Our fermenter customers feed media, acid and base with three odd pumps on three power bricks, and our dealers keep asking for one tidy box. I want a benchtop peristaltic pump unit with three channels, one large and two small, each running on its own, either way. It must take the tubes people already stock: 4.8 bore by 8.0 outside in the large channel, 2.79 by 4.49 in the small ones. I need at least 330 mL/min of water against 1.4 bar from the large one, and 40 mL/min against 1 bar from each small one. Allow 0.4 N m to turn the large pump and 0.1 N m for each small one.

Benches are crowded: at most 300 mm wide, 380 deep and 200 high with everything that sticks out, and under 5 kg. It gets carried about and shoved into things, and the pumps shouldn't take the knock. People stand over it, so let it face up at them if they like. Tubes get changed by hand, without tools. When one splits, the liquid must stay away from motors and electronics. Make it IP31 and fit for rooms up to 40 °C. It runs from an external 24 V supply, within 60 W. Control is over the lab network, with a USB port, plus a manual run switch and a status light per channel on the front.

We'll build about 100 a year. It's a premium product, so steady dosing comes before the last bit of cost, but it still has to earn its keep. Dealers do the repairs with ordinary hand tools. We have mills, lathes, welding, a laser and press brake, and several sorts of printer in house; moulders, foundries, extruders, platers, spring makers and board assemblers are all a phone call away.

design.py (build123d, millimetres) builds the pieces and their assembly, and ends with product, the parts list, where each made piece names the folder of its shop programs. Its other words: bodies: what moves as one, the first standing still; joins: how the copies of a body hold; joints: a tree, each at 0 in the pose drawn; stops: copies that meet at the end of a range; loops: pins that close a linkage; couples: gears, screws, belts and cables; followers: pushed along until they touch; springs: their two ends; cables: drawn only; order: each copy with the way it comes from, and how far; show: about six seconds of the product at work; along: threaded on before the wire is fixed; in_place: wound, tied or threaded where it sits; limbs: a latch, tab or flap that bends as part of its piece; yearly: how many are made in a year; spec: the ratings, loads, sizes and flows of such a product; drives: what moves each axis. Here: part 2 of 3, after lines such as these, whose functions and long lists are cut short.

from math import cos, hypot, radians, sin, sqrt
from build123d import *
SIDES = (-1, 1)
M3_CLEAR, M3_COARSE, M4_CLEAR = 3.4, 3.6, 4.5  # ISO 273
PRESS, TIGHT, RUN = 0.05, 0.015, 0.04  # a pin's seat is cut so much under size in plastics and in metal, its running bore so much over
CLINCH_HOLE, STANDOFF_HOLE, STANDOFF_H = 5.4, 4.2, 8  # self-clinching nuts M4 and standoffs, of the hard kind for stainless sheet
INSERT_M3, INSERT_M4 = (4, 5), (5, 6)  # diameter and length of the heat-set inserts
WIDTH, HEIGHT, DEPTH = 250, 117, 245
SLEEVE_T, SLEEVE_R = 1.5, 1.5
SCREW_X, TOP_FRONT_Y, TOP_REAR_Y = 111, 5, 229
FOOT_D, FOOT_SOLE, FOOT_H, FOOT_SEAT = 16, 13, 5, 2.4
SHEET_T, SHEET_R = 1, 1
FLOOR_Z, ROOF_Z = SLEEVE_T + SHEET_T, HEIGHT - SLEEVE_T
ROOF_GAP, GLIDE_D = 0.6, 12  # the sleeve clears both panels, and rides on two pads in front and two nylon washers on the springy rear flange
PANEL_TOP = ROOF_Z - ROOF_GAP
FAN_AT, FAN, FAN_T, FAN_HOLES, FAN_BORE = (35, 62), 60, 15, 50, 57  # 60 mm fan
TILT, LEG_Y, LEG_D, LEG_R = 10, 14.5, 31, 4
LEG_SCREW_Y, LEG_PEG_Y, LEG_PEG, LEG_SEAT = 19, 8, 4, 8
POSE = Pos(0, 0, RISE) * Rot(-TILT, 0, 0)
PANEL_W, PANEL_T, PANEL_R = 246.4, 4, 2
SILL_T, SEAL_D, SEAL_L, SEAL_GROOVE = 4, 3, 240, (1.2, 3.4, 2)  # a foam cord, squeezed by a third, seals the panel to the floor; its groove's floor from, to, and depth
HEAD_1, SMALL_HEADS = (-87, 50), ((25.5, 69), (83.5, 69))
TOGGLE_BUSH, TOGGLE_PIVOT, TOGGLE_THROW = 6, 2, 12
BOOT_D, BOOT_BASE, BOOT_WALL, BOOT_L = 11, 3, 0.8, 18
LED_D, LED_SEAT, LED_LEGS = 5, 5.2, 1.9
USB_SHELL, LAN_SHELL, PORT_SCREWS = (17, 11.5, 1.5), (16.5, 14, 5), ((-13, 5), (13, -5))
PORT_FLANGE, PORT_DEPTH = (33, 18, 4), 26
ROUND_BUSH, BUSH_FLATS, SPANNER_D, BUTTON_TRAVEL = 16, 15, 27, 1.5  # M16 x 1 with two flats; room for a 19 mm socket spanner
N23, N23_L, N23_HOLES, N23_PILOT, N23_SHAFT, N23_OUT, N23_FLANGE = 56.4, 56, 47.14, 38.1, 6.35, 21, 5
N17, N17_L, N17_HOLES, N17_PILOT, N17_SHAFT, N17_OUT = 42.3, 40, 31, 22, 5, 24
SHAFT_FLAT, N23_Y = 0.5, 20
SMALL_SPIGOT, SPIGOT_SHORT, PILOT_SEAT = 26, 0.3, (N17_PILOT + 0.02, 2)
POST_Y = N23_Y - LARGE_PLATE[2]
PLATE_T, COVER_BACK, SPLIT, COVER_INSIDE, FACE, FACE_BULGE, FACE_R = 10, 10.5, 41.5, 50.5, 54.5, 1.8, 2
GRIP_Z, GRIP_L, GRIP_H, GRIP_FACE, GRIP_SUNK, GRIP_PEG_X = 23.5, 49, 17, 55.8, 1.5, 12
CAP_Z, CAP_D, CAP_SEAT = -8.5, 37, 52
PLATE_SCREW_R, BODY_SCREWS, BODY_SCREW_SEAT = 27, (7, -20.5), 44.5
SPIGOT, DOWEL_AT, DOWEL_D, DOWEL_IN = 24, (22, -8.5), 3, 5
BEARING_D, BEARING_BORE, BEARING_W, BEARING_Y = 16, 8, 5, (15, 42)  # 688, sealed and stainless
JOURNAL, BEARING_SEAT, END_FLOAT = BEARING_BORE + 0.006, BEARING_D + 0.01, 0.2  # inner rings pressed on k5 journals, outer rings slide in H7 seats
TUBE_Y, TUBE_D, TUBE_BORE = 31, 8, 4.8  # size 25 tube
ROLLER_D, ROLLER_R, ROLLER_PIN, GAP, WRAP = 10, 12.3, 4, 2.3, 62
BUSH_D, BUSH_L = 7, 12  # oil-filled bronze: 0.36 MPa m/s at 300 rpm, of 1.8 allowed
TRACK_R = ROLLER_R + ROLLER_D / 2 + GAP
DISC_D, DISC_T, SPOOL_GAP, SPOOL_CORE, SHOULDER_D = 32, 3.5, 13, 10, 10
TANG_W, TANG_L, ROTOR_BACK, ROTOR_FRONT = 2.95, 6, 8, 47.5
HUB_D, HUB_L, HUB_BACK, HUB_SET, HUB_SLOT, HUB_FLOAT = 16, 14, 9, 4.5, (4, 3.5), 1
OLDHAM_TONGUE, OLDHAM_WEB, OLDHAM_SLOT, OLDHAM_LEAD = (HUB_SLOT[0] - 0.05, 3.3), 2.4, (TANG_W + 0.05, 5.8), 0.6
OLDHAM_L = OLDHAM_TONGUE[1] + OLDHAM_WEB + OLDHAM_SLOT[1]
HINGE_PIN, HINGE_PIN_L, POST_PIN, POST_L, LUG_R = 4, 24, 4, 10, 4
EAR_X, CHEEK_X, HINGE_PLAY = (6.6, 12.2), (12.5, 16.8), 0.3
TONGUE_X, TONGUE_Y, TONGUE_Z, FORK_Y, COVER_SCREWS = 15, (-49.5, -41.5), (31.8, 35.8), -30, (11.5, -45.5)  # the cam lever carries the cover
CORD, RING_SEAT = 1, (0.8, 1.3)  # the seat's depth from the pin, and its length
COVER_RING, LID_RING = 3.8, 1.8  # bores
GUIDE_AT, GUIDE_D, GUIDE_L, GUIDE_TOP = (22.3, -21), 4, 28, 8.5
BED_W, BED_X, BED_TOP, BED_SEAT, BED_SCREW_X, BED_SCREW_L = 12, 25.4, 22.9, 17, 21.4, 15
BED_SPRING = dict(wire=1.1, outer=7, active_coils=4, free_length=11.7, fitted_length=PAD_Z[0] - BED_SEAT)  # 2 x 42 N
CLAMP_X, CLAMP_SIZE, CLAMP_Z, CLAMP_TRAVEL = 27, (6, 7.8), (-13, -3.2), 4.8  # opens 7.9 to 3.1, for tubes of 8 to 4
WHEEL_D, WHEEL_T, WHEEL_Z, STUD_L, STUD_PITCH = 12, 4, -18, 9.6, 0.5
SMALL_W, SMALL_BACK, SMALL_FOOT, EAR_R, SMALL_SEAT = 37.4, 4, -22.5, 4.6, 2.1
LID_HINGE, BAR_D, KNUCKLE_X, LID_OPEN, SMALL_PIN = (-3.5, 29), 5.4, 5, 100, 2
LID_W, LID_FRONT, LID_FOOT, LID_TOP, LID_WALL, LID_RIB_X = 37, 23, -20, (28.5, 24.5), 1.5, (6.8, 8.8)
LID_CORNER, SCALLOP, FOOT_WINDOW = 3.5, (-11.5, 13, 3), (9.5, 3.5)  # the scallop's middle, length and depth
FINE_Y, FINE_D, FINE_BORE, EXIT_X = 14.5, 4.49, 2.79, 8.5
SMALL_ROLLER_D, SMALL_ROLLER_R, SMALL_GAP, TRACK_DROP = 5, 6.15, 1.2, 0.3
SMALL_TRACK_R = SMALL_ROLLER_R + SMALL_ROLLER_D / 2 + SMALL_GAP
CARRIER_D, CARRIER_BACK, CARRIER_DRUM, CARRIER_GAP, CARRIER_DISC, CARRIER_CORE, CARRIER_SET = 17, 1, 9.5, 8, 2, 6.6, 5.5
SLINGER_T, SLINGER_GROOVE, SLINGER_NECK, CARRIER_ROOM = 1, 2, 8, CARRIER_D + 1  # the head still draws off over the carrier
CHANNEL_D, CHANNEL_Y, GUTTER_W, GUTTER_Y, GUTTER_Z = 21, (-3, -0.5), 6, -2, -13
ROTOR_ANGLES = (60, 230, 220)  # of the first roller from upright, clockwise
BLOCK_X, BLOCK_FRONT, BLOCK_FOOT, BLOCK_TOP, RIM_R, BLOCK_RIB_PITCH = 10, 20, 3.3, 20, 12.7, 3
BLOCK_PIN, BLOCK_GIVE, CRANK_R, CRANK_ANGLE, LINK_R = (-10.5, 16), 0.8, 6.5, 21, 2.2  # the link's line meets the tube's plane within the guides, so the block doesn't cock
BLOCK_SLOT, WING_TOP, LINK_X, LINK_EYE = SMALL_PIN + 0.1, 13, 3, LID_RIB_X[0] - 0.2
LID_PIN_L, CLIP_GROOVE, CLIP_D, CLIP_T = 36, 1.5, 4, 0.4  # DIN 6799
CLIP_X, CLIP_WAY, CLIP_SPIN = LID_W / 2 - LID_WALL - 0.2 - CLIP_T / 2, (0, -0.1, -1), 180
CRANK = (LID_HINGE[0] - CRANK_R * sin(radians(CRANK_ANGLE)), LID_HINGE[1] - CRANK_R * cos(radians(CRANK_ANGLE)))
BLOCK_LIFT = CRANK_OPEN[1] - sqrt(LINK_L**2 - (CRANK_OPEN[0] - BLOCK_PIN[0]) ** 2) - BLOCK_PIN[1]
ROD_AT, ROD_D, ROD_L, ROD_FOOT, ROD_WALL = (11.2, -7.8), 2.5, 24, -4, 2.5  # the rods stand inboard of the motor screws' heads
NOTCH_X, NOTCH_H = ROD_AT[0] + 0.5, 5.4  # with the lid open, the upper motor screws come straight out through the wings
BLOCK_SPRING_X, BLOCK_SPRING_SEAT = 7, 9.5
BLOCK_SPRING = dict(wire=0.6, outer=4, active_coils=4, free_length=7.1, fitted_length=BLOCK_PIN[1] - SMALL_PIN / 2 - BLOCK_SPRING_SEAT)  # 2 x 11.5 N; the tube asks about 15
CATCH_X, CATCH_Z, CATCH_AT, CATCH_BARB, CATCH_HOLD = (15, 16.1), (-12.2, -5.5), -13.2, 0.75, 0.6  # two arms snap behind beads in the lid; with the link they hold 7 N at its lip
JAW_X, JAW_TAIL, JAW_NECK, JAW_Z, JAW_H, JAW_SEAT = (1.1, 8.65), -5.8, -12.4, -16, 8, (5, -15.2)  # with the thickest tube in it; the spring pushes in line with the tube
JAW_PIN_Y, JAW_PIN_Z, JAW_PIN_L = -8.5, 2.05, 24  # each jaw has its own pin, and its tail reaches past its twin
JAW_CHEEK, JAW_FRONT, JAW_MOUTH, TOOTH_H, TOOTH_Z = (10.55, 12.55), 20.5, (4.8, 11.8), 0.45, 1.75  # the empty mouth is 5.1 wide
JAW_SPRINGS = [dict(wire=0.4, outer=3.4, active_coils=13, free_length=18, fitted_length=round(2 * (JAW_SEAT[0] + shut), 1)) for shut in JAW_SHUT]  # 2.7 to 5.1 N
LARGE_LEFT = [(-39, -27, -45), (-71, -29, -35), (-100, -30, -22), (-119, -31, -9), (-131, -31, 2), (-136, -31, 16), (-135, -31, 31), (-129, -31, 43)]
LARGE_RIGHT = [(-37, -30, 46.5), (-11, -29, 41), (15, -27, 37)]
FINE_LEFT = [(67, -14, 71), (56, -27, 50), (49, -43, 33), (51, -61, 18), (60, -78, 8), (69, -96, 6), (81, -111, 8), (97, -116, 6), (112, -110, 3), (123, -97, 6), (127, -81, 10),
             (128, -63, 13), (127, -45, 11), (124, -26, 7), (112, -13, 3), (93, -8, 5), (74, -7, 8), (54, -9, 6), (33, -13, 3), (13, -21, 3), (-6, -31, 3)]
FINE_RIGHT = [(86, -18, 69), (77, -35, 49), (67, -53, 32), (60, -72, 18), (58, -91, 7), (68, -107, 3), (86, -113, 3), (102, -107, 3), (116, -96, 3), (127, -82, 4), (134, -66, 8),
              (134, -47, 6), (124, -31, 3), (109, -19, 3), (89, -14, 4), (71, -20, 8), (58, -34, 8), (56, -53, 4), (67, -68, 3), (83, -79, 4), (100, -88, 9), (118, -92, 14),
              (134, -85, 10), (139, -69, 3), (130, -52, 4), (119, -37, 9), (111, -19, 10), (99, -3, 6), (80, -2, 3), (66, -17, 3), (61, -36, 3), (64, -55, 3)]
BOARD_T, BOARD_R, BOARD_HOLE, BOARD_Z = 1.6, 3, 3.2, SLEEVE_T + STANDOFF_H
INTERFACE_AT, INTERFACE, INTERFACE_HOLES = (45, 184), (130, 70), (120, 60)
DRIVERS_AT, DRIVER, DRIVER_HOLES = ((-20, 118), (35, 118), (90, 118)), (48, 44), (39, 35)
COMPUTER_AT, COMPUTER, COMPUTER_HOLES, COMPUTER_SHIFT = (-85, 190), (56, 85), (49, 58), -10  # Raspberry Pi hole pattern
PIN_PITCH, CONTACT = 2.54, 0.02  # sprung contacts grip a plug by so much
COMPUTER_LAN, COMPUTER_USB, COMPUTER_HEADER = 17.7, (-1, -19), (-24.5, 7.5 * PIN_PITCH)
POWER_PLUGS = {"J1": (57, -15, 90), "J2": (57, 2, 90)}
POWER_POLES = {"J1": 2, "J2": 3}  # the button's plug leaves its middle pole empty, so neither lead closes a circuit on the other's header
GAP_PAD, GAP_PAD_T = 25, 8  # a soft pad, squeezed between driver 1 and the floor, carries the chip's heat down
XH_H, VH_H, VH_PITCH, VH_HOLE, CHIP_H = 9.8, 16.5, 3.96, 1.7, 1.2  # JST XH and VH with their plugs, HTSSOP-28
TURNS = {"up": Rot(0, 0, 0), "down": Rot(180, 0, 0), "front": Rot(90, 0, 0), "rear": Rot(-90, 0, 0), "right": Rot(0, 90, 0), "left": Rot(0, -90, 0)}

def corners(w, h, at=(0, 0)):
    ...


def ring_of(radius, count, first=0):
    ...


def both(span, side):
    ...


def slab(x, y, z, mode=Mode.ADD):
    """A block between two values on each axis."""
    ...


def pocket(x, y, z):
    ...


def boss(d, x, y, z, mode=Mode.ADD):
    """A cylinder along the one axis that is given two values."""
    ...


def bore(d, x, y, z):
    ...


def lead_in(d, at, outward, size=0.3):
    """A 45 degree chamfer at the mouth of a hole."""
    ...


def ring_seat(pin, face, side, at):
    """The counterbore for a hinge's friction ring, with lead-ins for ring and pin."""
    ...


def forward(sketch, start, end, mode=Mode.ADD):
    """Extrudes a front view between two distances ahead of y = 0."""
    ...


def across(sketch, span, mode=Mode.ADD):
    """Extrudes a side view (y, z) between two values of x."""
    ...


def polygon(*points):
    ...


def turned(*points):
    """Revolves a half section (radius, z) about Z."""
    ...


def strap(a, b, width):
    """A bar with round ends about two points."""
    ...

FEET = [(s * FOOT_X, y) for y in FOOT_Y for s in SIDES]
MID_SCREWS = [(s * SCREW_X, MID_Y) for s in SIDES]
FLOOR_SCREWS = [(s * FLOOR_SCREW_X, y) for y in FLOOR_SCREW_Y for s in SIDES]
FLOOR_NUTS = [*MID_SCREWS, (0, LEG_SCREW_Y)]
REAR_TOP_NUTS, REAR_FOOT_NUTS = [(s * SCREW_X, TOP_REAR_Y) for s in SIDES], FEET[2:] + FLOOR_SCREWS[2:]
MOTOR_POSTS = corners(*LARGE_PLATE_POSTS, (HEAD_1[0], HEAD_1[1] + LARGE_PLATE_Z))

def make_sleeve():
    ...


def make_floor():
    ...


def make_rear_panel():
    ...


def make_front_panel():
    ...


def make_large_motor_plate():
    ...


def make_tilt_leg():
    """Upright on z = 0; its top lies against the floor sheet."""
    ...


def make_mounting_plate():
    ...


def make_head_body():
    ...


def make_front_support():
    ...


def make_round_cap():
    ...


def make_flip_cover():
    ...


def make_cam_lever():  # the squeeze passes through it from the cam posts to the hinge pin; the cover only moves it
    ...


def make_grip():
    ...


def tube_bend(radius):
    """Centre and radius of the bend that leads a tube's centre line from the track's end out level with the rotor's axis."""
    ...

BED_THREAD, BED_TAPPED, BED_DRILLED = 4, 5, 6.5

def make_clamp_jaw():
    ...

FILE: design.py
def make_thumbwheel():
    r, top = WHEEL_D / 2, WHEEL_T + STUD_L
    with BuildPart() as wheel:  # knurled rim, M3 stud with a relief
        turned((0, 0), (r - 0.3, 0), (r, 0.3), (r, WHEEL_T - 0.3), (r - 0.3, WHEEL_T), (1.15, WHEEL_T), (1.15, WHEEL_T + 1), (1.5, WHEEL_T + 1), (1.5, top - 0.4), (1.1, top), (0, top))
    return wheel.part


SPOOL = (TUBE_Y - SPOOL_GAP / 2 - DISC_T, TUBE_Y - SPOOL_GAP / 2, TUBE_Y + SPOOL_GAP / 2, TUBE_Y + SPOOL_GAP / 2 + DISC_T)


def make_rotor():  # z is the distance ahead of the panel
    j, sh, r, core = JOURNAL / 2, SHOULDER_D / 2, DISC_D / 2, SPOOL_CORE / 2
    a, b, c, d = SPOOL
    with BuildPart() as rotor:
        turned((0, ROTOR_BACK), (j - 0.5, ROTOR_BACK), (j, ROTOR_BACK + 0.5), (j, a - 1), (sh, a - 1), (sh, a), (r - 0.3, a), (r, a + 0.3), (r, b), (core, b), (core, c), (r, c),
               (r, d - 0.3), (r - 0.3, d), (sh, d), (sh, d + 1), (j, d + 1), (j, ROTOR_FRONT - 0.5), (j - 0.5, ROTOR_FRONT), (0, ROTOR_FRONT))
        for s in SIDES:
            pocket((-sh, sh), both((TANG_W / 2, sh), s), (ROTOR_BACK, ROTOR_BACK + TANG_L))
        for x, y in ring_of(ROLLER_R, 3):
            bore(ROLLER_PIN, x, y, (a, d))  # through, so that the pin can be driven out
            lead_in(ROLLER_PIN, (x, y, d), (0, 0, 1))
    return rotor.part


def make_drive_hub():
    r, b = HUB_D / 2, N23_SHAFT / 2 + 0.01
    with BuildPart() as hub:
        turned((b + 0.3, 0), (r - 0.5, 0), (r, 0.5), (r, HUB_L - 0.5), (r - 0.5, HUB_L), (b, HUB_L), (b, 0.3))
        pocket((-r, r), both(SIDES, HUB_SLOT[0] / 2), (HUB_L - HUB_SLOT[1], HUB_L))
        bore(4, 0, (0, r), HUB_SET)
    return hub.part


def make_oldham_disc():  # the tongue runs along x, the slot for the rotor's tang along y
    r, tongue, slot, lead = HUB_D / 2, OLDHAM_TONGUE[0] / 2, OLDHAM_SLOT[0] / 2, OLDHAM_LEAD
    with BuildPart() as disc:
        boss(HUB_D, 0, 0, (0, OLDHAM_L))
        for s in SIDES:
            across(polygon((s * (tongue - lead), 0), (s * tongue, lead), (s * tongue, OLDHAM_TONGUE[1]), (s * HUB_D, OLDHAM_TONGUE[1]), (s * HUB_D, 0)), (-r, r), Mode.SUBTRACT)
        flank = ((slot + lead, OLDHAM_L), (slot, OLDHAM_L - lead), (slot, OLDHAM_L - OLDHAM_SLOT[1]))
        forward(polygon(*flank, *((-x, z) for x, z in reversed(flank))), -r, r, Mode.SUBTRACT)
    return disc.part


def roller(d, hole, length):
    r, b = d / 2, hole / 2
    with BuildPart() as part:
        turned((b, 0), (r - 0.3, 0), (r, 0.3), (r, length - 0.3), (r - 0.3, length), (b, length))
    return part.part


ROLLER_PLAY = 0.4
ROLLER_BORE, SMALL_ROLLER_BORE = BUSH_D - PRESS, SMALL_PIN + 0.08


def make_roller():
    return roller(ROLLER_D, ROLLER_BORE, SPOOL_GAP - ROLLER_PLAY)


# ---------------------------------------------------------------- small heads

def make_small_roller():  # runs dry on its pin: 0.15 MPa m/s for a third of each turn
    return roller(SMALL_ROLLER_D, SMALL_ROLLER_BORE, CARRIER_GAP - ROLLER_PLAY)


CARRIER_L = CARRIER_DRUM + CARRIER_GAP + CARRIER_DISC
CARRIER_REAMED = 12.3  # the drilled hole goes on through, for a drift


def make_roller_carrier():
    r, b, core, disc = CARRIER_D / 2, N17_SHAFT / 2 + 0.01, CARRIER_CORE / 2, CARRIER_L - CARRIER_DISC
    with BuildPart() as carrier:
        turned((b + 0.3, 0), (r - 0.3, 0), (r, 0.3), (r, CARRIER_DRUM), (core, CARRIER_DRUM), (core, disc), (r, disc), (r, CARRIER_L - 0.3), (r - 0.3, CARRIER_L), (b, CARRIER_L), (b, 0.3))
        add(sleeve_of(SLINGER_NECK, (CARRIER_ROOM, SLINGER_T, SLINGER_T + SLINGER_GROOVE)), mode=Mode.SUBTRACT)
        for x, y in ring_of(SMALL_ROLLER_R, 3):
            bore(SMALL_PIN, x, y, (CARRIER_L - CARRIER_REAMED, CARRIER_L))
            bore(SMALL_PIN - 0.1, x, y, (0, CARRIER_L))
        bore(3, 0, (-r, 0), CARRIER_SET)
    return carrier.part


def rib(points, side, span, mode=Mode.ADD):
    """Extrudes a plan (x, y) of the right-hand side, or its mirror image, between two heights."""
    extrude(Plane.XY.offset(span[0]) * polygon(*((side * x, y) for x, y in points)), span[1] - span[0], dir=(0, 0, 1), mode=mode)


def make_small_body():
    w, (hy, hz), (inner, outer) = SMALL_W / 2, LID_HINGE, JAW_CHEEK
    jaws, peak, spigot = (JAW_Z - JAW_H / 2 - 0.5, JAW_Z + JAW_H / 2 + 0.5), CATCH_X[1] + CATCH_BARB, PANEL_T - SPIGOT_SHORT
    with BuildPart() as body:
        with BuildSketch(mode=Mode.PRIVATE) as plate:
            with Locations((0, (SMALL_FOOT + hz) / 2)):
                Rectangle(SMALL_W, hz - SMALL_FOOT)
            fillet(plate.vertices().group_by(Axis.Y)[0], 3)
            with Locations(*corners(N17_HOLES, N17_HOLES)):
                Circle(EAR_R)
            with Locations(*[(s * (w - 2.2), hz) for s in SIDES]):
                SlotOverall(BAR_D + 1, 4.4, rotation=90)
        forward(plate.sketch, 0, SMALL_BACK)
        # The spigot reaches through the panel and takes the motor's pilot, so that the panel has no part in the gap
        boss(SMALL_SPIGOT, 0, (0, spigot), 0)
        chamfer(body.faces().sort_by(Axis.Y)[-1].edges(), 0.4)
        bore(PILOT_SEAT[0], 0, (spigot - PILOT_SEAT[1], spigot), 0)
        lead_in(N17_PILOT, (0, spigot, 0), (0, 1, 0))
        boss(BAR_D, (0.3 - w, w - 0.3), hy, hz)
        for s in SIDES:
            slab(both((CARRIER_ROOM / 2, ROD_AT[0] + ROD_WALL), s), (ROD_AT[1] - ROD_WALL, -SMALL_BACK), (ROD_FOOT - 1.5, BLOCK_FOOT - 1))  # holds a guide rod
            bore(ROD_D - PRESS, s * ROD_AT[0], ROD_AT[1], (ROD_FOOT, BLOCK_FOOT))
            lead_in(ROD_D, (s * ROD_AT[0], ROD_AT[1], BLOCK_FOOT - 1), (0, 0, 1))
            # Fixed cheek of the tube clamp, with its root, two teeth and a flared mouth
            slab(both(JAW_CHEEK, s), (-JAW_FRONT, -SMALL_BACK), jaws)
            slab(both(JAW_CHEEK, s), (ROD_AT[1] - ROD_WALL, -SMALL_BACK), (SMALL_FOOT, ROD_FOOT - 1.5))
            for z in both(SIDES, TOOTH_Z):
                forward(polygon((s * inner, JAW_Z + z - 0.8), (s * (inner - TOOTH_H), JAW_Z + z), (s * inner, JAW_Z + z + 0.8)), -JAW_NECK + 0.3, JAW_FRONT)
            rib(((JAW_MOUTH[1], -JAW_FRONT), (inner - 1, 5.5 - JAW_FRONT), (inner - 1, -JAW_FRONT)), s, jaws, Mode.SUBTRACT)
            rib(((CATCH_X[0], -SMALL_BACK), (CATCH_X[1], -SMALL_BACK), (CATCH_X[1], CATCH_AT), (peak, CATCH_AT - CATCH_BARB), (peak, CATCH_AT - CATCH_BARB - 0.3),
                 (CATCH_X[0] + 0.8, CATCH_AT - 3), (CATCH_X[0], CATCH_AT - 3)), s, CATCH_Z)
        for z in both(SIDES, JAW_PIN_Z):
            bore(SMALL_PIN - PRESS, (-outer, outer), JAW_PIN_Y, JAW_Z + z)
        pocket(both(SIDES, KNUCKLE_X + HINGE_PLAY), (-8, 0), (hz - 3.5, hz + 4))
        bore(2 * LINK_R + 1, both(SIDES, LID_RIB_X[1] + 0.5), *CRANK)  # room for the crank
        for s in SIDES:
            bore(CLIP_D + 1, both((CLIP_X - 0.8, CLIP_X + 0.8), s), *CRANK)  # and for its clips
        bore(SMALL_PIN, (-w, w), hy, hz)  # only the pin's knurl grips
        bore(CARRIER_ROOM, 0, (-SMALL_BACK, 2), 0)
        # Ring channel round the slinger, and the gutter that empties channel and bore behind the jaws
        bore(CHANNEL_D, 0, CHANNEL_Y, 0)
        back, sill = spigot - PILOT_SEAT[1], -CARRIER_ROOM / 2
        across(polygon((back, 0), (back, sill), (back - 1, sill), (GUTTER_Y, GUTTER_Z), (GUTTER_Y, SMALL_FOOT), (-SMALL_BACK, SMALL_FOOT), (-SMALL_BACK, 0)), both(SIDES, GUTTER_W / 2), Mode.SUBTRACT)
        for x, z in corners(N17_HOLES, N17_HOLES):
            bore(M3_CLEAR, x, (-SMALL_BACK, 0), z)
            bore(6.1, x, (-SMALL_BACK, -SMALL_SEAT), z)
    return body.part


def lid_shell(wall):
    """The lid's outer body, or the room inside it."""
    w, front = LID_W / 2 - wall, LID_FRONT - wall
    with BuildPart() as shell:
        with BuildSketch(mode=Mode.PRIVATE) as side:
            add(polygon((-SMALL_BACK, LID_FOOT), (-front, LID_FOOT), (-front, LID_TOP[1] - wall), (wall / 2 - 12.5, LID_TOP[0] - 1.8 - wall), (wall / 2 - 11, LID_TOP[0] - wall), (-SMALL_BACK, LID_TOP[0] - wall)))
            fillet(side.vertices().group_by(Axis.X)[0].sort_by(Axis.Y)[-1], 2.5 - wall)
        across(side.sketch, (-w, w))
        with BuildSketch(Plane.XY.offset(LID_FOOT)) as plan:
            add(polygon((w, 0), (w, 5 - front), (w - 2.5, 0.6 - front), (0, -front), (2.5 - w, 0.6 - front), (-w, 5 - front), (-w, 0)))
            fillet(plan.vertices().filter_by_position(Axis.Y, -front - 1, -1), 3 - wall)
        extrude(amount=60, dir=(0, 0, 1), mode=Mode.INTERSECT)
        with BuildSketch(mode=Mode.PRIVATE) as face:
            with Locations((0, LID_TOP[0] - wall)):
                RectangleRounded(2 * w, 60, LID_CORNER - wall, align=(Align.CENTER, Align.MAX))
        forward(face.sketch, 0, LID_FRONT + 1, Mode.INTERSECT)
    return shell.part


def make_lid():
    (hy, hz), w = LID_HINGE, LID_W / 2
    heel = [(hy - ahead, hz + (ahead * cos(radians(LID_OPEN)) - hy) / sin(radians(LID_OPEN))) for ahead in (1, 6)]  # lies flat on the panel when the lid is open
    belly, wall, crest = CRANK[1] + LINK_R + 0.4, w - LID_WALL, CATCH_X[1] + CATCH_BARB - CATCH_HOLD
    bead = CATCH_AT - CATCH_BARB + CATCH_HOLD
    with BuildPart() as lid:
        add(lid_shell(0))
        with BuildSketch(mode=Mode.PRIVATE) as field:  # raised bottle-shaped field
            with BuildLine():
                Spline((LID_RIB_X[0], 21), (7.8, 16), (11.5, 6), (14.3, -7), (14.5, LID_FOOT), tangents=((0, -1), (0, -1)))
                Polyline((14.5, LID_FOOT), (0, LID_FOOT))
                Line((0, 21), (LID_RIB_X[0], 21))
                mirror(about=Plane.YZ)
            make_face()
        forward(field.sketch, LID_FRONT - 1.2, LID_FRONT + 0.5)
        with BuildSketch(mode=Mode.PRIVATE) as oval:
            with Locations((0, -12)):
                Ellipse(11, 24.5)
            split(bisect_by=Plane.XZ.offset(-LID_FOOT), keep=Keep.BOTTOM)
        forward(oval.sketch, LID_FRONT, LID_FRONT + 1.1)
        add(lid_shell(LID_WALL), mode=Mode.SUBTRACT)
        pocket(both(SIDES, FOOT_WINDOW[0] / 2), (-LID_FRONT - 2, -LID_FRONT - 0.5), (LID_FOOT, LID_FOOT + 1.5 + FOOT_WINDOW[1]))
        slab((-5, 5), (-LID_FRONT - 1.8, LID_WALL - LID_FRONT), (LID_FOOT - 0.5, LID_FOOT + 1.5))  # finger lip
        with BuildSketch(Plane.YZ):
            with Locations((-SMALL_BACK, SCALLOP[0])):
                Ellipse(SCALLOP[2], SCALLOP[1] / 2)
        extrude(amount=w, both=True, mode=Mode.SUBTRACT)
        bore(BAR_D + 0.8, (-w, w), hy, hz)
        for s in SIDES:
            rib(((wall, bead + 2), (crest, bead + 0.4), (crest, bead), (wall, bead + crest - wall)), s, (CATCH_Z[0] - 0.5, CATCH_Z[1] + 0.5))  # bead for the catch
            span = both(LID_RIB_X, s)
            across(polygon((-7, 27.5), (-7.5, 29.5), (-10, 30), (-21, 26.5), (-24, 24), (-24, 21.5), (-22, 21.5), (-21.5, 24)), span)
            across(strap(CRANK, (CRANK[0] - 3.5, CRANK[1] + 2.5), 2 * LINK_R + 0.2), span)  # crank for the link
        across(polygon((hy, hz + 3), *heel, (-11, LID_TOP[0] - 0.5), (-11, belly), (CRANK[0], belly), (hy, hz - 3)), both(SIDES, KNUCKLE_X))
        slab(both(SIDES, LID_RIB_X[1]), (-12.5, -7), (belly, LID_TOP[0] - 1.8))  # ties the knuckle to the ribs
        boss(6, both(SIDES, KNUCKLE_X), hy, hz)
        for at in (LID_HINGE, CRANK):
            bore(SMALL_PIN + RUN, (-w, w), *at)
        for s in SIDES:
            ring_seat(SMALL_PIN, KNUCKLE_X, s, LID_HINGE)
    return lid.part


def track_end(side):
    """Where the track ends, and a point beyond on its tangent, along which the tube leaves."""
    end = Vector(side * SMALL_TRACK_R * sin(radians(WRAP)), SMALL_TRACK_R * cos(radians(WRAP)) - TRACK_DROP)
    return end, end + 5 * Vector(side * cos(radians(WRAP)), -sin(radians(WRAP)))


def make_pressure_block():
    (py, pz), wing, notch = BLOCK_PIN, ROD_AT[0] + ROD_WALL, N17_HOLES / 2 - BLOCK_LIFT
    with BuildPart() as block:
        with BuildSketch(mode=Mode.PRIVATE) as face:
            Circle(RIM_R)
            Rectangle(2 * BLOCK_X, BLOCK_TOP, align=(Align.CENTER, Align.MIN))
        forward(face.sketch, 9, BLOCK_FRONT)
        slab(both(SIDES, BLOCK_X - 0.4), (-9, py + 3.3), (0, pz + 2.7))  # closes the springs' pockets
        slab((-wing, wing), (ROD_AT[1] - ROD_WALL, -SMALL_BACK - 0.3), (0, WING_TOP))  # runs on the guide rods
        pocket((-wing, wing), (-30, 0), (-20, BLOCK_FOOT))
        bore(2 * SMALL_TRACK_R, 0, (-30, 0), -TRACK_DROP)
        for s in SIDES:
            forward(polygon((0, -TRACK_DROP), *track_end(s)), 0, 30, Mode.SUBTRACT)
        with BuildSketch(mode=Mode.PRIVATE) as grooves:
            with Locations((0, BLOCK_TOP - 6)), GridLocations(BLOCK_RIB_PITCH, 0, 6, 1):
                Rectangle(1.8, 9.6)
            Circle(RIM_R, mode=Mode.SUBTRACT)
        forward(grooves.sketch, BLOCK_FRONT - 2.5, BLOCK_FRONT, Mode.SUBTRACT)
        pocket(both(SIDES, LINK_X + 0.2), (py - 3, 0), (pz - LINK_R - BLOCK_GIVE - 0.4, BLOCK_TOP))
        across(strap(BLOCK_PIN, (py, pz - BLOCK_GIVE), BLOCK_SLOT), (-BLOCK_X, BLOCK_X), Mode.SUBTRACT)
        for s in SIDES:
            bore(BLOCK_SPRING["outer"] + 0.4, s * BLOCK_SPRING_X, py, (BLOCK_SPRING_SEAT, BLOCK_TOP))
            bore(ROD_D + RUN, s * ROD_AT[0], ROD_AT[1], (0, BLOCK_TOP))
            lead_in(ROD_D + RUN, (s * ROD_AT[0], ROD_AT[1], WING_TOP), (0, 0, 1), 0.2)
            pocket(both((NOTCH_X, wing), s), (-BLOCK_FRONT, 0), (notch - NOTCH_H / 2, notch + NOTCH_H / 2))
    return block.part


def make_link():
    with BuildPart() as link:
        across(strap(BLOCK_PIN, CRANK, 2 * LINK_R), both(SIDES, LINK_X))
        boss(2 * LINK_R, both(SIDES, LINK_EYE), *CRANK)
        for d, at, end in ((SMALL_PIN - PRESS, BLOCK_PIN, LINK_X), (SMALL_PIN + RUN, CRANK, LINK_EYE)):
            bore(d, (-end, end), *at)
            for s in SIDES:
                lead_in(d, (s * end, *at), (s, 0, 0))
    return link.part


def make_tube_jaw():  # the right-hand one; turned over, it is the left
    heel, tube = -SMALL_BACK - 0.3, (EXIT_X + 0.2, -FINE_Y)
    with BuildPart() as jaw:
        rib(((JAW_X[0], JAW_NECK), (JAW_X[1], JAW_NECK), (6.9, -15.8), (6.9, -16.3), (JAW_MOUTH[0], -JAW_FRONT), (3, -JAW_FRONT), (JAW_X[0], 2 - JAW_FRONT)), 1, both(SIDES, JAW_H / 2))
        rib(((JAW_TAIL, heel), (JAW_X[1], heel), (JAW_X[1], JAW_NECK), (JAW_X[0], JAW_NECK), (JAW_X[0], JAW_NECK + 0.3), (JAW_TAIL, JAW_NECK + 0.3)), 1, (0.1, JAW_H / 2))
        bore(FINE_D, *tube, both(SIDES, JAW_H / 2))
        for z in both(SIDES, TOOTH_Z):  # two grooves leave three teeth
            bore(FINE_D + 2 * TOOTH_H, *tube, (z - 1.25, z + 1.25))
        bore(SMALL_PIN + 0.2, (JAW_TAIL, JAW_X[1]), JAW_PIN_Y, JAW_PIN_Z)
        bore(JAW_SPRINGS[0]["outer"] + 0.4, (JAW_X[0], JAW_SEAT[0]), JAW_SEAT[1], 0)
    return jaw.part


def coil(wire, outer, fitted_length, **_):
    with BuildPart() as spring:
        turned((outer / 2 - wire, 0), (outer / 2, 0), (outer / 2, fitted_length), (outer / 2 - wire, fitted_length))
    return spring.part


def make_bed_spring():
    return coil(**BED_SPRING)


def make_block_spring():
    return coil(**BLOCK_SPRING)


def make_jaw_spring():
    return coil(**JAW_SPRINGS[0])


def make_loaded_jaw_spring():  # the same spring, drawn as the tube holds it
    return coil(**JAW_SPRINGS[1])


# ---------------------------------------------------------------- boards

def bare_board(size, holes, posts=()):
    with BuildPart() as board:
        with BuildSketch():
            RectangleRounded(*size, BOARD_R)
            with Locations(*corners(*holes)):
                Circle(BOARD_HOLE / 2, mode=Mode.SUBTRACT)
            for plug in posts:
                with Locations(POWER_PLUGS[plug][:2]), GridLocations(0, VH_PITCH, 1, POWER_POLES[plug]):
                    Circle(VH_HOLE / 2, mode=Mode.SUBTRACT)
        extrude(amount=BOARD_T)
    return board.part


def make_interface_board():
    return bare_board(INTERFACE, INTERFACE_HOLES, POWER_PLUGS)


def make_driver_board():
    return bare_board(DRIVER, DRIVER_HOLES)


# ---------------------------------------------------------------- bought units

def hose(points, outer, inner):  # drawn round where rollers and clamps flatten it
    line, spans = Edge.make_spline([Vector(*p) for p in points]), len(points) // 2
    path = Wire([line.trim(k / spans, (k + 1) / spans) for k in range(spans)])
    walls = [Shell.sweep(Wire.make_circle(d / 2, Plane(line @ 0, z_dir=line % 0)), path) for d in (outer, inner)]
    rims = [[Wire(wall.edges().sort_by(lambda e: (e.center(CenterOf.MASS) - line @ end).length)[0]) for wall in walls] for end in (0, 1)]
    with BuildPart() as tube:
        add(Solid(Shell([*walls[0].faces(), *walls[1].faces(), *(Face(outside, [inside]) for outside, inside in rims)])))
    return tube.part


def over_track(radius):
    return [(radius * sin(radians(a)), radius * cos(radians(a))) for a in (WRAP / 3, 2 * WRAP / 3, WRAP)]


def make_large_tube():
    radius = TRACK_R - TUBE_D / 2
    (cx, cz), r = tube_bend(radius)
    half = [*over_track(radius), *((cx - r * sin(radians(a)), cz - r * cos(radians(a))) for a in (2 * WRAP / 3, WRAP / 3, 0)), (CLAMP_X + 4, 0)]
    inside = [*((-x, z) for x, z in reversed(half)), (0, radius), *half]
    return hose([*LARGE_LEFT, *((HEAD_1[0] + x, -TUBE_Y, HEAD_1[1] + z) for x, z in inside), *LARGE_RIGHT], TUBE_D, TUBE_BORE)


def make_fine_tube():
    radius, (cx, cz) = SMALL_TRACK_R - FINE_D / 2, SMALL_HEADS[1]
    half = [*((x, z - TRACK_DROP) for x, z in over_track(radius)), (10.4, -3.5), (9.3, -9), (EXIT_X, JAW_Z + 2), (EXIT_X, JAW_Z - 2), (EXIT_X, LID_FOOT - 2)]
    inside = [*((-x, z) for x, z in reversed(half)), (0, radius - TRACK_DROP), *half]
    return hose([*reversed(FINE_LEFT), *(point(cx + x, -FINE_Y, cz + z) for x, z in inside), *FINE_RIGHT], FINE_D, FINE_BORE)


def motor_room(drum, shaft, length):
    bore(drum + 0.6, 0, 0, (9 - length, -9))
    bore(shaft + 0.06, 0, 0, (3 - length, 3))


def make_large_motor():  # NEMA 23, face at z = 0
    with BuildPart() as motor:
        with BuildSketch():
            RectangleRounded(N23, N23, 4.5)
            with Locations(*corners(N23_HOLES, N23_HOLES)):
                Circle(5.1 / 2, mode=Mode.SUBTRACT)
        extrude(amount=-N23_FLANGE)
        for size, top, bottom in ((N23, N23_FLANGE, 12), (N23 - 0.8, 12, N23_L - 11), (N23, N23_L - 11, N23_L)):
            with BuildSketch(Plane.XY.offset(-top)):
                Rectangle(size, size)
                with Locations(*corners(N23, N23)):
                    RectangleRounded(19.5, 19.5, 4.5, mode=Mode.SUBTRACT)
            extrude(amount=top - bottom)
        boss(N23_PILOT, 0, 0, (0, 1.6))
        slab((N23 / 2, N23 / 2 + 6), (-8, 8), (1 - N23_L, 10 - N23_L))  # lead plug
        motor_room(30, N23_SHAFT, N23_L)
    return motor.part


def make_small_motor():  # NEMA 17, face at z = 0
    with BuildPart() as motor:
        for corner, top, bottom in ((4, 0, 9), (6, 9, N17_L - 10), (4, N17_L - 10, N17_L)):
            with BuildSketch(Plane.XY.offset(-top)) as section:
                Rectangle(N17, N17)
                chamfer(section.vertices(), corner)
            extrude(amount=top - bottom)
        boss(N17_PILOT, 0, 0, (0, 2))
        slab((-8, 8), (N17 / 2, N17 / 2 + 5), (1 - N17_L, 9 - N17_L))  # lead plug
        for x, y in corners(N17_HOLES, N17_HOLES):
            bore(3, x, y, (-5, 0))
        motor_room(22, N17_SHAFT, N17_L)
    return motor.part


def motor_rotor(drum, shaft, length, out, flat):
    with BuildPart() as rotor:
        boss(shaft, 0, 0, (3.5 - length, out))
        chamfer(rotor.faces().sort_by(Axis.Z)[-1].edges(), 0.4)
        boss(drum, 0, 0, (9.05 - length, -9.05))
        pocket((-shaft, shaft), (shaft / 2 - SHAFT_FLAT, shaft), (out - flat, out))
    return rotor.part


def make_fan_frame():  # outlet face at z = 0
    with BuildPart() as frame:
        with BuildSketch():
            RectangleRounded(FAN, FAN, 4)
            Circle(FAN_BORE / 2, mode=Mode.SUBTRACT)
            with Locations(*corners(FAN_HOLES, FAN_HOLES)):
                Circle(4.3 / 2, mode=Mode.SUBTRACT)
        extrude(amount=FAN_T)
        with BuildSketch():
            Circle(12.5)
            for angle in (0, 90):
                Rectangle(FAN - 1, 3, rotation=angle)
        extrude(amount=2)
        turned((0, 2), (4, 2), (4, 8), (5.5, 8), (5.5, 11), (0, 11))
    return frame.part


def make_fan_impeller():
    with BuildPart() as impeller:
        turned((4.05, 2.5), (12.5, 2.5), (12.5, FAN_T - 2), (11.5, FAN_T - 1), (0, FAN_T - 1), (0, 11.05), (5.55, 11.05), (5.55, 7.95), (4.05, 7.95))
        with Locations((0, 0, 8)), PolarLocations(19, 7):
            Box(16, 15, 1, rotation=(35, 0, 0))
        boss(FAN_BORE - 2, 0, 0, (0, FAN_T), Mode.INTERSECT)
    return impeller.part


def make_toggle_body():  # panel face at z = 0
    with BuildPart() as body:
        boss(TOGGLE_BUSH, 0, 0, (-PANEL_T, 5))
        slab((-6.5, 6.5), (-4, 4), (-PANEL_T - 10, -PANEL_T))
        for x in (-4.7, 0, 4.7):
            slab((x - 0.4, x + 0.4), (-1, 1), (-PANEL_T - 14, -PANEL_T - 10))
        bore(4, 0, 0, (-1, 5))
        bore(1.25, 0, (-2.6, 2.6), TOGGLE_PIVOT)
    return body.part


def make_toggle_lever():
    with BuildPart() as lever:
        turned((0, 0.3), (1.25, 0.3), (1.65, 14.5), (0, 14.5))
        with Locations((0, 0, 14.5)):
            Sphere(1.7)
        boss(1.2, 0, (-2.55, 2.55), TOGGLE_PIVOT)
    return lever.part


def make_toggle_boot():  # drawn wide enough for the lever's throw; the rubber clings to the lever and follows it
    r, wall, top = BOOT_D / 2, BOOT_WALL, BOOT_L
    with BuildPart() as boot:
        turned((TOGGLE_BUSH / 2, 0), (r, 0), (r, top - 1.5), (r - 1.5, top), (0, top), (0, top - wall), (r - 1.9, top - wall), (r - wall, top - 1.9), (r - wall, BOOT_BASE), (TOGGLE_BUSH / 2, BOOT_BASE))
    return boot.part


def make_led():  # the flange's face at z = 0
    with BuildPart() as led:
        boss(LED_D, 0, 0, (0, 7.6))
        fillet(led.faces().sort_by(Axis.Z)[-1].edges(), LED_D / 2 - 0.1)
        boss(LED_D + 0.8, 0, 0, (-1, 0))
        for x in (-LED_LEGS, 0, LED_LEGS):
            slab((x - 0.25, x + 0.25), (-0.25, 0.25), (-6, -1))
    return led.part

def port(shell):
    """A panel port's shell, flange and moulded back, with the panel's face at z = 0."""
    with BuildPart() as part:
        with BuildSketch(Plane.XY.offset(-PORT_DEPTH)):
            RectangleRounded(*shell[:2], 1)
        extrude(amount=PORT_DEPTH + shell[2])
        with BuildSketch(Plane.XY.offset(-PANEL_T)):
            RectangleRounded(*PORT_FLANGE[:2], 2)
            with Locations(*PORT_SCREWS):
                Circle(1.5, mode=Mode.SUBTRACT)
        extrude(amount=-PORT_FLANGE[2])
    return part.part


def lan_mouth(x, y, z):
    """An RJ45 opening, 11.7 wide, with the latch's notch below; z is its span."""
    pocket((x - 5.85, x + 5.85), (y - 2.5, y + 4.4), z)
    pocket((x - 3.1, x + 3.1), (y - 5.5, y), z)


def make_lan_port():
    with BuildPart() as jack:
        add(port(LAN_SHELL))
        lan_mouth(0, 0, (LAN_SHELL[2] - 14, LAN_SHELL[2]))
        for s in SIDES:  # seams of the folded shield, and the roots of its side fingers
            pocket(both((3.1, LAN_SHELL[0] / 2), s), (-4.6, -4.3), (LAN_SHELL[2] - 0.3, LAN_SHELL[2]))
            pocket(both((5.85, 7), s), (-1, 2.5), (LAN_SHELL[2] - 3, LAN_SHELL[2]))
        pocket((-4, 4), (5.3, 6), (LAN_SHELL[2] - 0.3, LAN_SHELL[2]))
    return jack.part


def make_usb_port():
    with BuildPart() as socket:
        add(port(USB_SHELL))
        pocket(both(SIDES, USB_SHELL[0] / 2 - 0.8), both(SIDES, USB_SHELL[1] / 2 - 0.8), (0.3, 2))
        pocket((-6.25, 6.25), (-2.55, 2.55), (-9, 2))  # USB type A
        slab((-5.5, 5.5), (0.1, 1.95), (-9, 0))
    return socket.part


def bush_flats():
    for s in SIDES:
        pocket(both((BUSH_FLATS / 2, ROUND_BUSH), s), both(SIDES, ROUND_BUSH), (-15, 0))


def make_button_body():
    r = ROUND_BUSH / 2
    with BuildPart() as body:
        turned((0, -26), (r - 1, -26), (r - 1, -14), (r, -14), (r, 0), (r + 1, 0), (r + 1, 0.6), (r - 0.6, 1.6), (6.05, 1.6), (6.05, -4), (6.8, -4), (6.8, -6 - BUTTON_TRAVEL), (0, -6 - BUTTON_TRAVEL))
        bush_flats()
        for x in (-3, 3):
            slab((x - 0.25, x + 0.25), (-1.4, 1.4), (-32, -26))
    return body.part


def make_button_cap():
    with BuildPart() as cap:
        turned((0, -6), (6.7, -6), (6.7, -4), (6, -4), (6, 1.3), (5.7, 1.6), (0, 1.6))
    return cap.part


def make_supply_socket():
    r = ROUND_BUSH / 2
    with BuildPart() as socket:
        grooves = [p for z in (6, 7.5, 9) for p in ((8.5, z), (7.9, z + 0.5), (8.5, z + 1))]
        turned((0, -20), (r - 1.5, -20), (r - 1.5, -12), (r, -12), (r, 0), (11.5, 0), (11.5, 2.2), (10.7, 3), (9.5, 3), (9.5, 4.5), (8.5, 4.5), *grooves, (8.5, 11.5), (8, 12), (6, 12), (6, 2), (0, 2))
        bush_flats()
        slab((-0.8, 0.8), (-6.2, -4.8), (2, 11))  # key
        pocket((-1.2, 1.2), (8.5, 12), (1.5, 4.5))  # notch in the collar
        for x in (-2.5, 2.5):
            boss(1.6, x, 0, (2, 9))
            boss(2.2, x, 0, (-26, -20))
    return socket.part


def make_computer():  # about the middle of its holes
    w, l = COMPUTER
    edge = COMPUTER_SHIFT - l / 2 - 2
    with BuildPart() as computer:
        with BuildSketch():
            with Locations((0, COMPUTER_SHIFT)):
                RectangleRounded(w, l, 3)
            with Locations(*corners(*COMPUTER_HOLES)):
                Circle(2.75 / 2, mode=Mode.SUBTRACT)
        extrude(amount=BOARD_T)
        slab((COMPUTER_LAN - 8, COMPUTER_LAN + 8), (edge, edge + 19), (BOARD_T, BOARD_T + 13.5))
        pocket((COMPUTER_LAN - 5.85, COMPUTER_LAN + 5.85), (edge, edge + 14), (4.5, 12.6))
        for x in COMPUTER_USB:
            slab((x - 7, x + 7), (edge, edge + 17), (BOARD_T, BOARD_T + 16))
            for z in (3.5, 11.5):
                pocket((x - 6.05, x + 6.05), (edge, edge + 9), (z, z + 4.6))
        slab((COMPUTER_HEADER[0] - 2.5, COMPUTER_HEADER[0] + 2.5), (-25.4, 25.4), (BOARD_T, BOARD_T + 2.5))
        with Locations((COMPUTER_HEADER[0], 0, BOARD_T + 5.5)), GridLocations(PIN_PITCH, PIN_PITCH, 2, 20):
            Box(0.64, 0.64, 6)
        slab((-11, 3), (-2, 12), (BOARD_T, BOARD_T + 2))
        for k in range(5):
            slab((-11 + 3.25 * k, -10 + 3.25 * k), (-2, 12), (BOARD_T + 2, BOARD_T + 8))
        slab((-9, 1), (-21, -7), (BOARD_T, BOARD_T + 1))
    return computer.part


def data_plug(nose, body):
    """A nose (width, length, height) along +y, and a moulded body behind it."""
    with BuildPart() as plug:
        slab(both(SIDES, nose[0] / 2 + CONTACT), (0, nose[1]), both(SIDES, nose[2] / 2))
        chamfer(plug.faces().sort_by(Axis.Y)[-1].edges(), 0.4)
        with BuildSketch(Plane.XZ):
            RectangleRounded(body[0], body[2], 2)
        extrude(amount=body[1])
    return plug.part


def wire_plug(poles, pitch=2.5, width=5.75, height=XH_H):  # a keyed header and the plug in it as one piece
    half = (poles - 1) * pitch / 2
    with BuildPart() as plug:
        slab(both(SIDES, half + 2.45), both(SIDES, width / 2), (0, 0.7 * height))
        slab(both(SIDES, half + 2.1), both(SIDES, width / 2 - 0.8), (0, height))
        for s in SIDES:
            pocket((s * half - 0.6, s * half + 0.6), (-width / 2, 0.8 - width / 2), (0.3 * height, height))
    return plug.part


def make_header_plug():
    with BuildPart() as plug:
        slab(both(SIDES, PIN_PITCH), both(SIDES, 2.5 * PIN_PITCH), (0, 14))
        with Locations((0, 0, 3.25)), GridLocations(PIN_PITCH, PIN_PITCH, 2, 5):
            Box(0.64 - 2 * CONTACT, 0.64, 6.5, mode=Mode.SUBTRACT)
    return plug.part


def make_driver_chip():  # HTSSOP-28
    with BuildPart() as chip:
        slab((-4.85, 4.85), (-2.2, 2.2), (0, CHIP_H))
        with Locations((0, 0, 0.15)), GridLocations(0.65, 0, 14, 1):
            Box(0.25, 6.4, 0.3)
    return chip.part


def make_heat_sink():
    with BuildPart() as sink:
        slab((-7, 7), (-4.5, 4.5), (0, 12))
        with Locations((0, 0, 8)), GridLocations(2.6, 0, 5, 1):
            Box(1.6, 9, 12, mode=Mode.SUBTRACT)
    return sink.part


def make_gap_pad():  # drawn at its free thickness
    with BuildPart() as pad:
        slab(both(SIDES, GAP_PAD / 2), both(SIDES, GAP_PAD / 2), (0, GAP_PAD_T))
    return pad.part


# ---------------------------------------------------------------- standard parts

def shank(d, length):
    turned((0, 0), (d / 2, 0), (d / 2, 0.12 * d - length), (0.38 * d, -length), (0, -length))


def hex_socket(size, top, depth):
    with BuildSketch(Plane.XY.offset(top)) as socket:
        RegularPolygon(size / 2, 6, major_radius=False)
    extrude(socket.sketch, -depth, mode=Mode.SUBTRACT)


def cap_screw(d, length):  # ISO 4762
    head, key = {3: (5.5, 2.5), 4: (7, 3)}[d]
    with BuildPart() as screw:
        shank(d, length)
        turned((0, 0), (head / 2, 0), (head / 2, 0.9 * d), (head / 2 - 0.1 * d, d), (0, d))
        hex_socket(key, d, 0.55 * d)
    return screw.part


def domed_head(d, height, rim, top):
    with BuildSketch(Plane.XZ) as section:
        with BuildLine():
            Polyline((top / 2, height), (0, height), (0, 0), (d / 2, 0), (d / 2, rim))
            RadiusArc((top / 2, height), (d / 2, rim), 0.5 * d)
        make_face()
    revolve(section.sketch, Axis.Z)


def button_screw(d, length):  # ISO 7380
    head, height, key = {3: (5.7, 1.65, 2), 4: (7.6, 2.2, 2.5)}[d]
    with BuildPart() as screw:
        shank(d, length)
        domed_head(head, height, 0.15 * height, 0.8 * d)
        hex_socket(key, height, 0.6 * height)
    return screw.part


def pan_screw(d, length):  # ISO 7045
    head, height = {2.5: (5, 2.1), 3: (5.6, 2.4), 4: (8, 3.1)}[d]
    with BuildPart() as screw:
        shank(d, length)
        domed_head(head, height, 0.45 * height, 0.57 * head)
        for angle in (0, 90):
            with Locations((0, 0, height)):
                Box(d, 0.22 * d, height, rotation=(0, 0, angle), mode=Mode.SUBTRACT)
    return screw.part


def set_screw(d, length):  # ISO 4026
    with BuildPart() as screw:
        shank(d, length)
        hex_socket(d / 2, 0, 1.95)
    return screw.part


def make_shoulder_screw():  # the shoulder's end at z = 0
    top = BED_SCREW_L
    with BuildPart() as screw:
        shank(3, BED_THREAD)
        turned((0, 0), (2, 0), (2, top), (3.5, top), (3.5, top + 2.7), (3.2, top + 3), (0, top + 3))
        hex_socket(2.5, top + 3, 2)
    return screw.part


def nut(d, flats, height):
    with BuildPart() as part:
        with BuildSketch():
            RegularPolygon(flats / 2, 6, major_radius=False)
            Circle(d / 2, mode=Mode.SUBTRACT)
        extrude(amount=height)
        edge = 0.06 * flats
        revolve(Plane.XZ * polygon((0, 0), (flats / 2, 0), (0.6 * flats, edge), (0.6 * flats, height - edge), (flats / 2, height), (0, height)), Axis.Z, mode=Mode.INTERSECT)
    return part.part


def sleeve_of(inner, *steps):
    """A ring with a bore, from steps of (outside diameter, z from, z to)."""
    with BuildPart() as part:
        for d, a, b in steps:
            boss(d, 0, 0, (a, b))
        bore(inner, 0, 0, (-50, 50))
    return part.part


def dowel(d, length):  # ISO 2338
    with BuildPart() as pin:
        boss(d, 0, 0, (0, length))
        chamfer(pin.edges().filter_by(GeomType.CIRCLE), d / 10)
    return pin.part


def make_crank_pin():  # about its middle
    r, end, root, half = SMALL_PIN / 2, LID_PIN_L / 2, CLIP_GROOVE / 2, (CLIP_T + 0.05) / 2
    outline = ((r, CLIP_X - half), (root, CLIP_X - half), (root, CLIP_X + half), (r, CLIP_X + half), (r, end - 0.2), (r - 0.2, end), (0, end))
    with BuildPart() as pin:
        turned(*outline, *((x, -z) for x, z in reversed(outline)))
    return pin.part


def make_crank_clip():  # DIN 6799
    with BuildPart() as clip:
        add(sleeve_of(CLIP_GROOVE, (CLIP_D, 0, CLIP_T)))
        pocket((0, CLIP_D), both(SIDES, 0.64), (0, CLIP_T))
    return clip.part


def o_ring(d):
    with BuildPart() as ring:
        Torus((d + CORD) / 2, CORD / 2)
    return ring.part


def make_floor_seal():  # drawn round where it is squeezed
    with BuildPart() as seal:
        boss(SEAL_D, both(SIDES, SEAL_L / 2), 0, 0)
    return seal.part


def make_foot():
    with BuildPart() as foot:
        turned((2.15, 0), (FOOT_D / 2, 0), (FOOT_SOLE / 2, FOOT_H), (4.2, FOOT_H), (4.2, FOOT_SEAT), (2.15, FOOT_SEAT))
    return foot.part


# ---------------------------------------------------------------- places

def place(x, y, z, facing="up", spin=0):
    """A place in the cabinet's frame, with the piece's +z facing that way."""
    return POSE * Pos(x, y, z) * TURNS[facing] * Rot(0, 0, spin)


def on(head, x=0, y=0, z=0, facing="up", spin=0):
    return place(head[0] + x, y, head[1] + z, facing, spin)


def point(x, y, z):
    return [round(v, 4) for v in (POSE * Pos(x, y, z)).position]


def way(x, y, z):
    return [round(v, 6) for v in (Rot(-TILT, 0, 0) * Pos(x, y, z)).position]


def on_board(at, plug):
    return place(at[0] + plug[0], at[1] + plug[1], BOARD_Z + BOARD_T, spin=plug[2])


HUB_ANGLE = ROTOR_ANGLES[0] - 90  # its slot lies across the rotor's tang
SMALL_ROTORS = list(zip(SMALL_HEADS, ROTOR_ANGLES[1:]))
ROLLERS = ring_of(ROLLER_R, 3, ROTOR_ANGLES[0])
SMALL_ROLLERS = [(head, x, z) for head, angle in SMALL_ROTORS for x, z in ring_of(SMALL_ROLLER_R, 3, angle)]
COMPUTER_EDGE = COMPUTER_AT[1] + COMPUTER_SHIFT - COMPUTER[1] / 2 - 2
LAN_PLUG_AT = (COMPUTER_AT[0] + COMPUTER_LAN, COMPUTER_EDGE, BOARD_Z + 8.55)
USB_PLUG_AT = (COMPUTER_AT[0] + COMPUTER_USB[0], COMPUTER_EDGE, BOARD_Z + 13.8)
HEADER_PLUG_AT = (COMPUTER_AT[0] + COMPUTER_HEADER[0], COMPUTER_AT[1] + COMPUTER_HEADER[1], BOARD_Z + BOARD_T + 2.5)
PLUG_L = 20

if __name__ == "__main__":
    clinch_nut, glide = sleeve_of(4, (CLINCH_HOLE, -0.9, 0), (7.9, 0, 2)), sleeve_of(M4_CLEAR, (GLIDE_D, 0, ROOF_GAP))
    insert_m3, insert_m4 = (sleeve_of(d, (size[0], -size[1], 0)) for d, size in ((3, INSERT_M3), (4, INSERT_M4)))
    standoff_m3, standoff_m25 = (sleeve_of(d, (STANDOFF_HOLE, 0, STANDOFF_H)) for d in (3, 2.5))
    inner_ring, outer_ring = sleeve_of(BEARING_BORE, (10.6, 0, BEARING_W)), sleeve_of(10.7, (BEARING_D, 0, BEARING_W))
    cover_ring, lid_ring, crank_pin, crank_clip = o_ring(COVER_RING), o_ring(LID_RING), make_crank_pin(), make_crank_clip()
    panel_nut, fan_nut = nut(ROUND_BUSH, 19, 3), nut(4, 7, 3.2)
    button_m3x8, button_m3x10, button_m4x8, button_m4x10, button_m4x20 = (button_screw(*size) for size in ((3, 8), (3, 10), (4, 8), (4, 10), (4, 20)))
    cap_m3x40, cap_m4x12 = (cap_screw(*size) for size in ((3, 40), (4, 12)))
    pan_m25x6, pan_m3x8, pan_m4x8 = (pan_screw(*size) for size in ((2.5, 6), (3, 8), (4, 8)))
    pin_3x10, cam_post, block_rod, cover_pin = (dowel(*size) for size in ((3, 10), (POST_PIN, POST_L), (ROD_D, ROD_L), (HINGE_PIN, HINGE_PIN_L)))
    pin_2x12, pin_2x20, jaw_pin, lid_pin, pin_4x20, carrier_rod = (dowel(*size) for size in ((2, 12), (2, 20), (2, JAW_PIN_L), (2, LID_PIN_L), (4, 20), (GUIDE_D, GUIDE_L)))  # their knurls aren't drawn
    roller_bush = sleeve_of(ROLLER_PIN + RUN, (BUSH_D, 0, BUSH_L))
    set_m3x5, shoulder_screw, foot = set_screw(3, 5), make_shoulder_screw(), make_foot()
    toggle_body, toggle_lever, toggle_boot, led = make_toggle_body(), make_toggle_lever(), make_toggle_boot(), make_led()
    small_motor, small_motor_rotor = make_small_motor(), motor_rotor(22, N17_SHAFT, N17_L, N17_OUT, 20)
    large_roller, clamp_jaw, thumbwheel, bed_spring = make_roller(), make_clamp_jaw(), make_thumbwheel(), make_bed_spring()
    small_body, lid, block, link, tube_jaw = make_small_body(), make_lid(), make_pressure_block(), make_link(), make_tube_jaw()
    roller_carrier, small_roller, block_spring = make_roller_carrier(), make_small_roller(), make_block_spring()
    driver_board, driver_chip, heat_sink = make_driver_board(), make_driver_chip(), make_heat_sink()
    plug_2, plug_4, plug_5, plug_6 = (wire_plug(n) for n in (2, 4, 5, 6))
    power_plug, button_plug = (wire_plug(n, VH_PITCH, 8.5, VH_H) for n in POWER_POLES.values())
    hub = on(HEAD_1, y=HUB_BACK, facing="front", spin=-HUB_ANGLE)

    assembly = Compound(children=[
        place(0, 0, 0) * make_sleeve(),  # Sleeve-1
        place(0, 0, SLEEVE_T) * make_floor(),  # Floor-1
        place(0, 0, 0) * make_rear_panel(),  # Rear panel-1
        place(0, 0, 0) * make_front_panel(),  # Front panel-1
        place(0, SEAL_GROOVE[0] + SEAL_D / 2, FLOOR_Z + SEAL_GROOVE[2] / 2) * make_floor_seal(),  # Floor seal-1
        Pos(0, point(0, LEG_Y, SLEEVE_T)[1], 0) * make_tilt_leg(),  # Tilt leg-1
        place(0, LEG_SCREW_Y, SLEEVE_T - LEG_SEAT, "down") * cap_m4x12,  # Leg screw-1
        *[place(x, y, 0, "down") * foot for x, y in FEET],  # Foot
        *[place(x, y, -FOOT_SEAT, "down") * button_m4x10 for x, y in FEET],  # Foot screw
        *[place(x, y, SLEEVE_T, "down") * button_m4x8 for x, y in FLOOR_SCREWS],  # Floor screw
        *[place(x, y, 0, "down") * button_m4x8 for x, y in MID_SCREWS],  # Flange screw
        *[place(s * SCREW_X, TOP_FRONT_Y, HEIGHT) * button_m3x8 for s in SIDES],  # Front top screw
        *[place(x, y, HEIGHT) * pan_m4x8 for x, y in REAR_TOP_NUTS],  # Rear top screw
        *[place(x, y, FLOOR_Z) * clinch_nut for x, y in FLOOR_NUTS],  # Floor nut
        *[place(x, y, FLOOR_Z + SHEET_T) * clinch_nut for x, y in REAR_FOOT_NUTS],  # Rear nut
        *[place(x, y, PANEL_TOP - SHEET_T, "down") * clinch_nut for x, y in REAR_TOP_NUTS],  # Rear nut
        *[place(x, y, PANEL_TOP) * glide for x, y in REAR_TOP_NUTS],  # Glide washer
        *[place(s * SCREW_X, TOP_FRONT_Y, ROOF_Z) * insert_m3 for s in SIDES],  # Top insert
        *[place(x, y, FLOOR_Z, "down") * insert_m4 for x, y in FEET[:2] + FLOOR_SCREWS[:2]],  # Bottom insert
        *[place(x, POST_Y, z, "rear") * insert_m4 for x, z in MOTOR_POSTS],  # Motor insert

        on(HEAD_1, y=N23_Y, facing="front") * make_large_motor_plate(),  # Large motor plate-1
        *[place(x, POST_Y, z, "front") * clinch_nut for x, z in corners(N23_HOLES, N23_HOLES, HEAD_1)],  # Motor nut
        *[place(x, N23_Y, z, "rear") * button_m4x10 for x, z in MOTOR_POSTS],  # Motor plate screw
        on(HEAD_1, y=N23_Y, facing="front") * make_large_motor(),  # Large motor-1
        on(HEAD_1, y=N23_Y, facing="front", spin=-HUB_ANGLE) * motor_rotor(30, N23_SHAFT, N23_L, N23_OUT, 15),  # Large motor rotor-1
        *[place(x, N23_Y + N23_FLANGE, z, "rear") * cap_m4x12 for x, z in corners(N23_HOLES, N23_HOLES, HEAD_1)],  # Large motor screw
        hub * make_drive_hub(),  # Drive hub-1
        hub * Pos(0, N23_SHAFT / 2 - SHAFT_FLAT + 5, HUB_SET) * TURNS["rear"] * set_screw(4, 5),  # Hub set screw-1
        hub * Pos(0, 0, HUB_L - OLDHAM_TONGUE[1]) * make_oldham_disc(),  # Oldham disc-1
        on(HEAD_1) * make_mounting_plate(),  # Mounting plate-1
        *[on(HEAD_1, x, 0, z, "rear") * insert_m3 for x, z in ring_of(PLATE_SCREW_R, 4)],  # Plate insert
        *[on(HEAD_1, s * BODY_SCREWS[0], -PLATE_T, BODY_SCREWS[1], "front") * insert_m3 for s in SIDES],  # Plate insert
        *[on(HEAD_1, x, PANEL_T, z, "rear") * button_m3x8 for x, z in ring_of(PLATE_SCREW_R, 4)],  # Plate screw
        on(HEAD_1) * make_head_body(),  # Head body-1
        on(HEAD_1) * make_front_support(),  # Front support-1
        on(HEAD_1, 0, -CAP_SEAT, CAP_Z, "front") * make_round_cap(),  # Round cap-1
        *[on(HEAD_1, s * BODY_SCREWS[0], -BODY_SCREW_SEAT, BODY_SCREWS[1], "front") * cap_m3x40 for s in SIDES],  # Head screw
        *[on(HEAD_1, s * DOWEL_AT[0], DOWEL_IN - SPLIT, DOWEL_AT[1], "front") * pin_3x10 for s in SIDES],  # Support dowel
        *[on(HEAD_1, y=-y, facing="front") * outer_ring for y in BEARING_Y],  # Bearing outer ring
        *[on(HEAD_1, y=-y, facing="front") * inner_ring for y in BEARING_Y],  # Bearing inner ring
        on(HEAD_1, facing="front", spin=-ROTOR_ANGLES[0]) * make_rotor(),  # Rotor-1
        *[on(HEAD_1, x, -SPOOL[1] - ROLLER_PLAY / 2, z, "front") * large_roller for x, z in ROLLERS],  # Roller
        *[on(HEAD_1, x, BUSH_L / 2 - TUBE_Y, z, "front") * roller_bush for x, z in ROLLERS],  # Roller bush
        *[on(HEAD_1, x, -SPOOL[0], z, "front") * pin_4x20 for x, z in ROLLERS],  # Roller pin
        on(HEAD_1) * make_flip_cover(),  # Flip cover-1
        on(HEAD_1, 0, GRIP_SUNK - GRIP_FACE, GRIP_Z) * make_grip(),  # Grip-1
        on(HEAD_1) * make_cam_lever(),  # Cam lever-1
        *[on(HEAD_1, s * COVER_SCREWS[0], COVER_SCREWS[1], TONGUE_Z[1], "down") * insert_m3 for s in SIDES],  # Cover insert
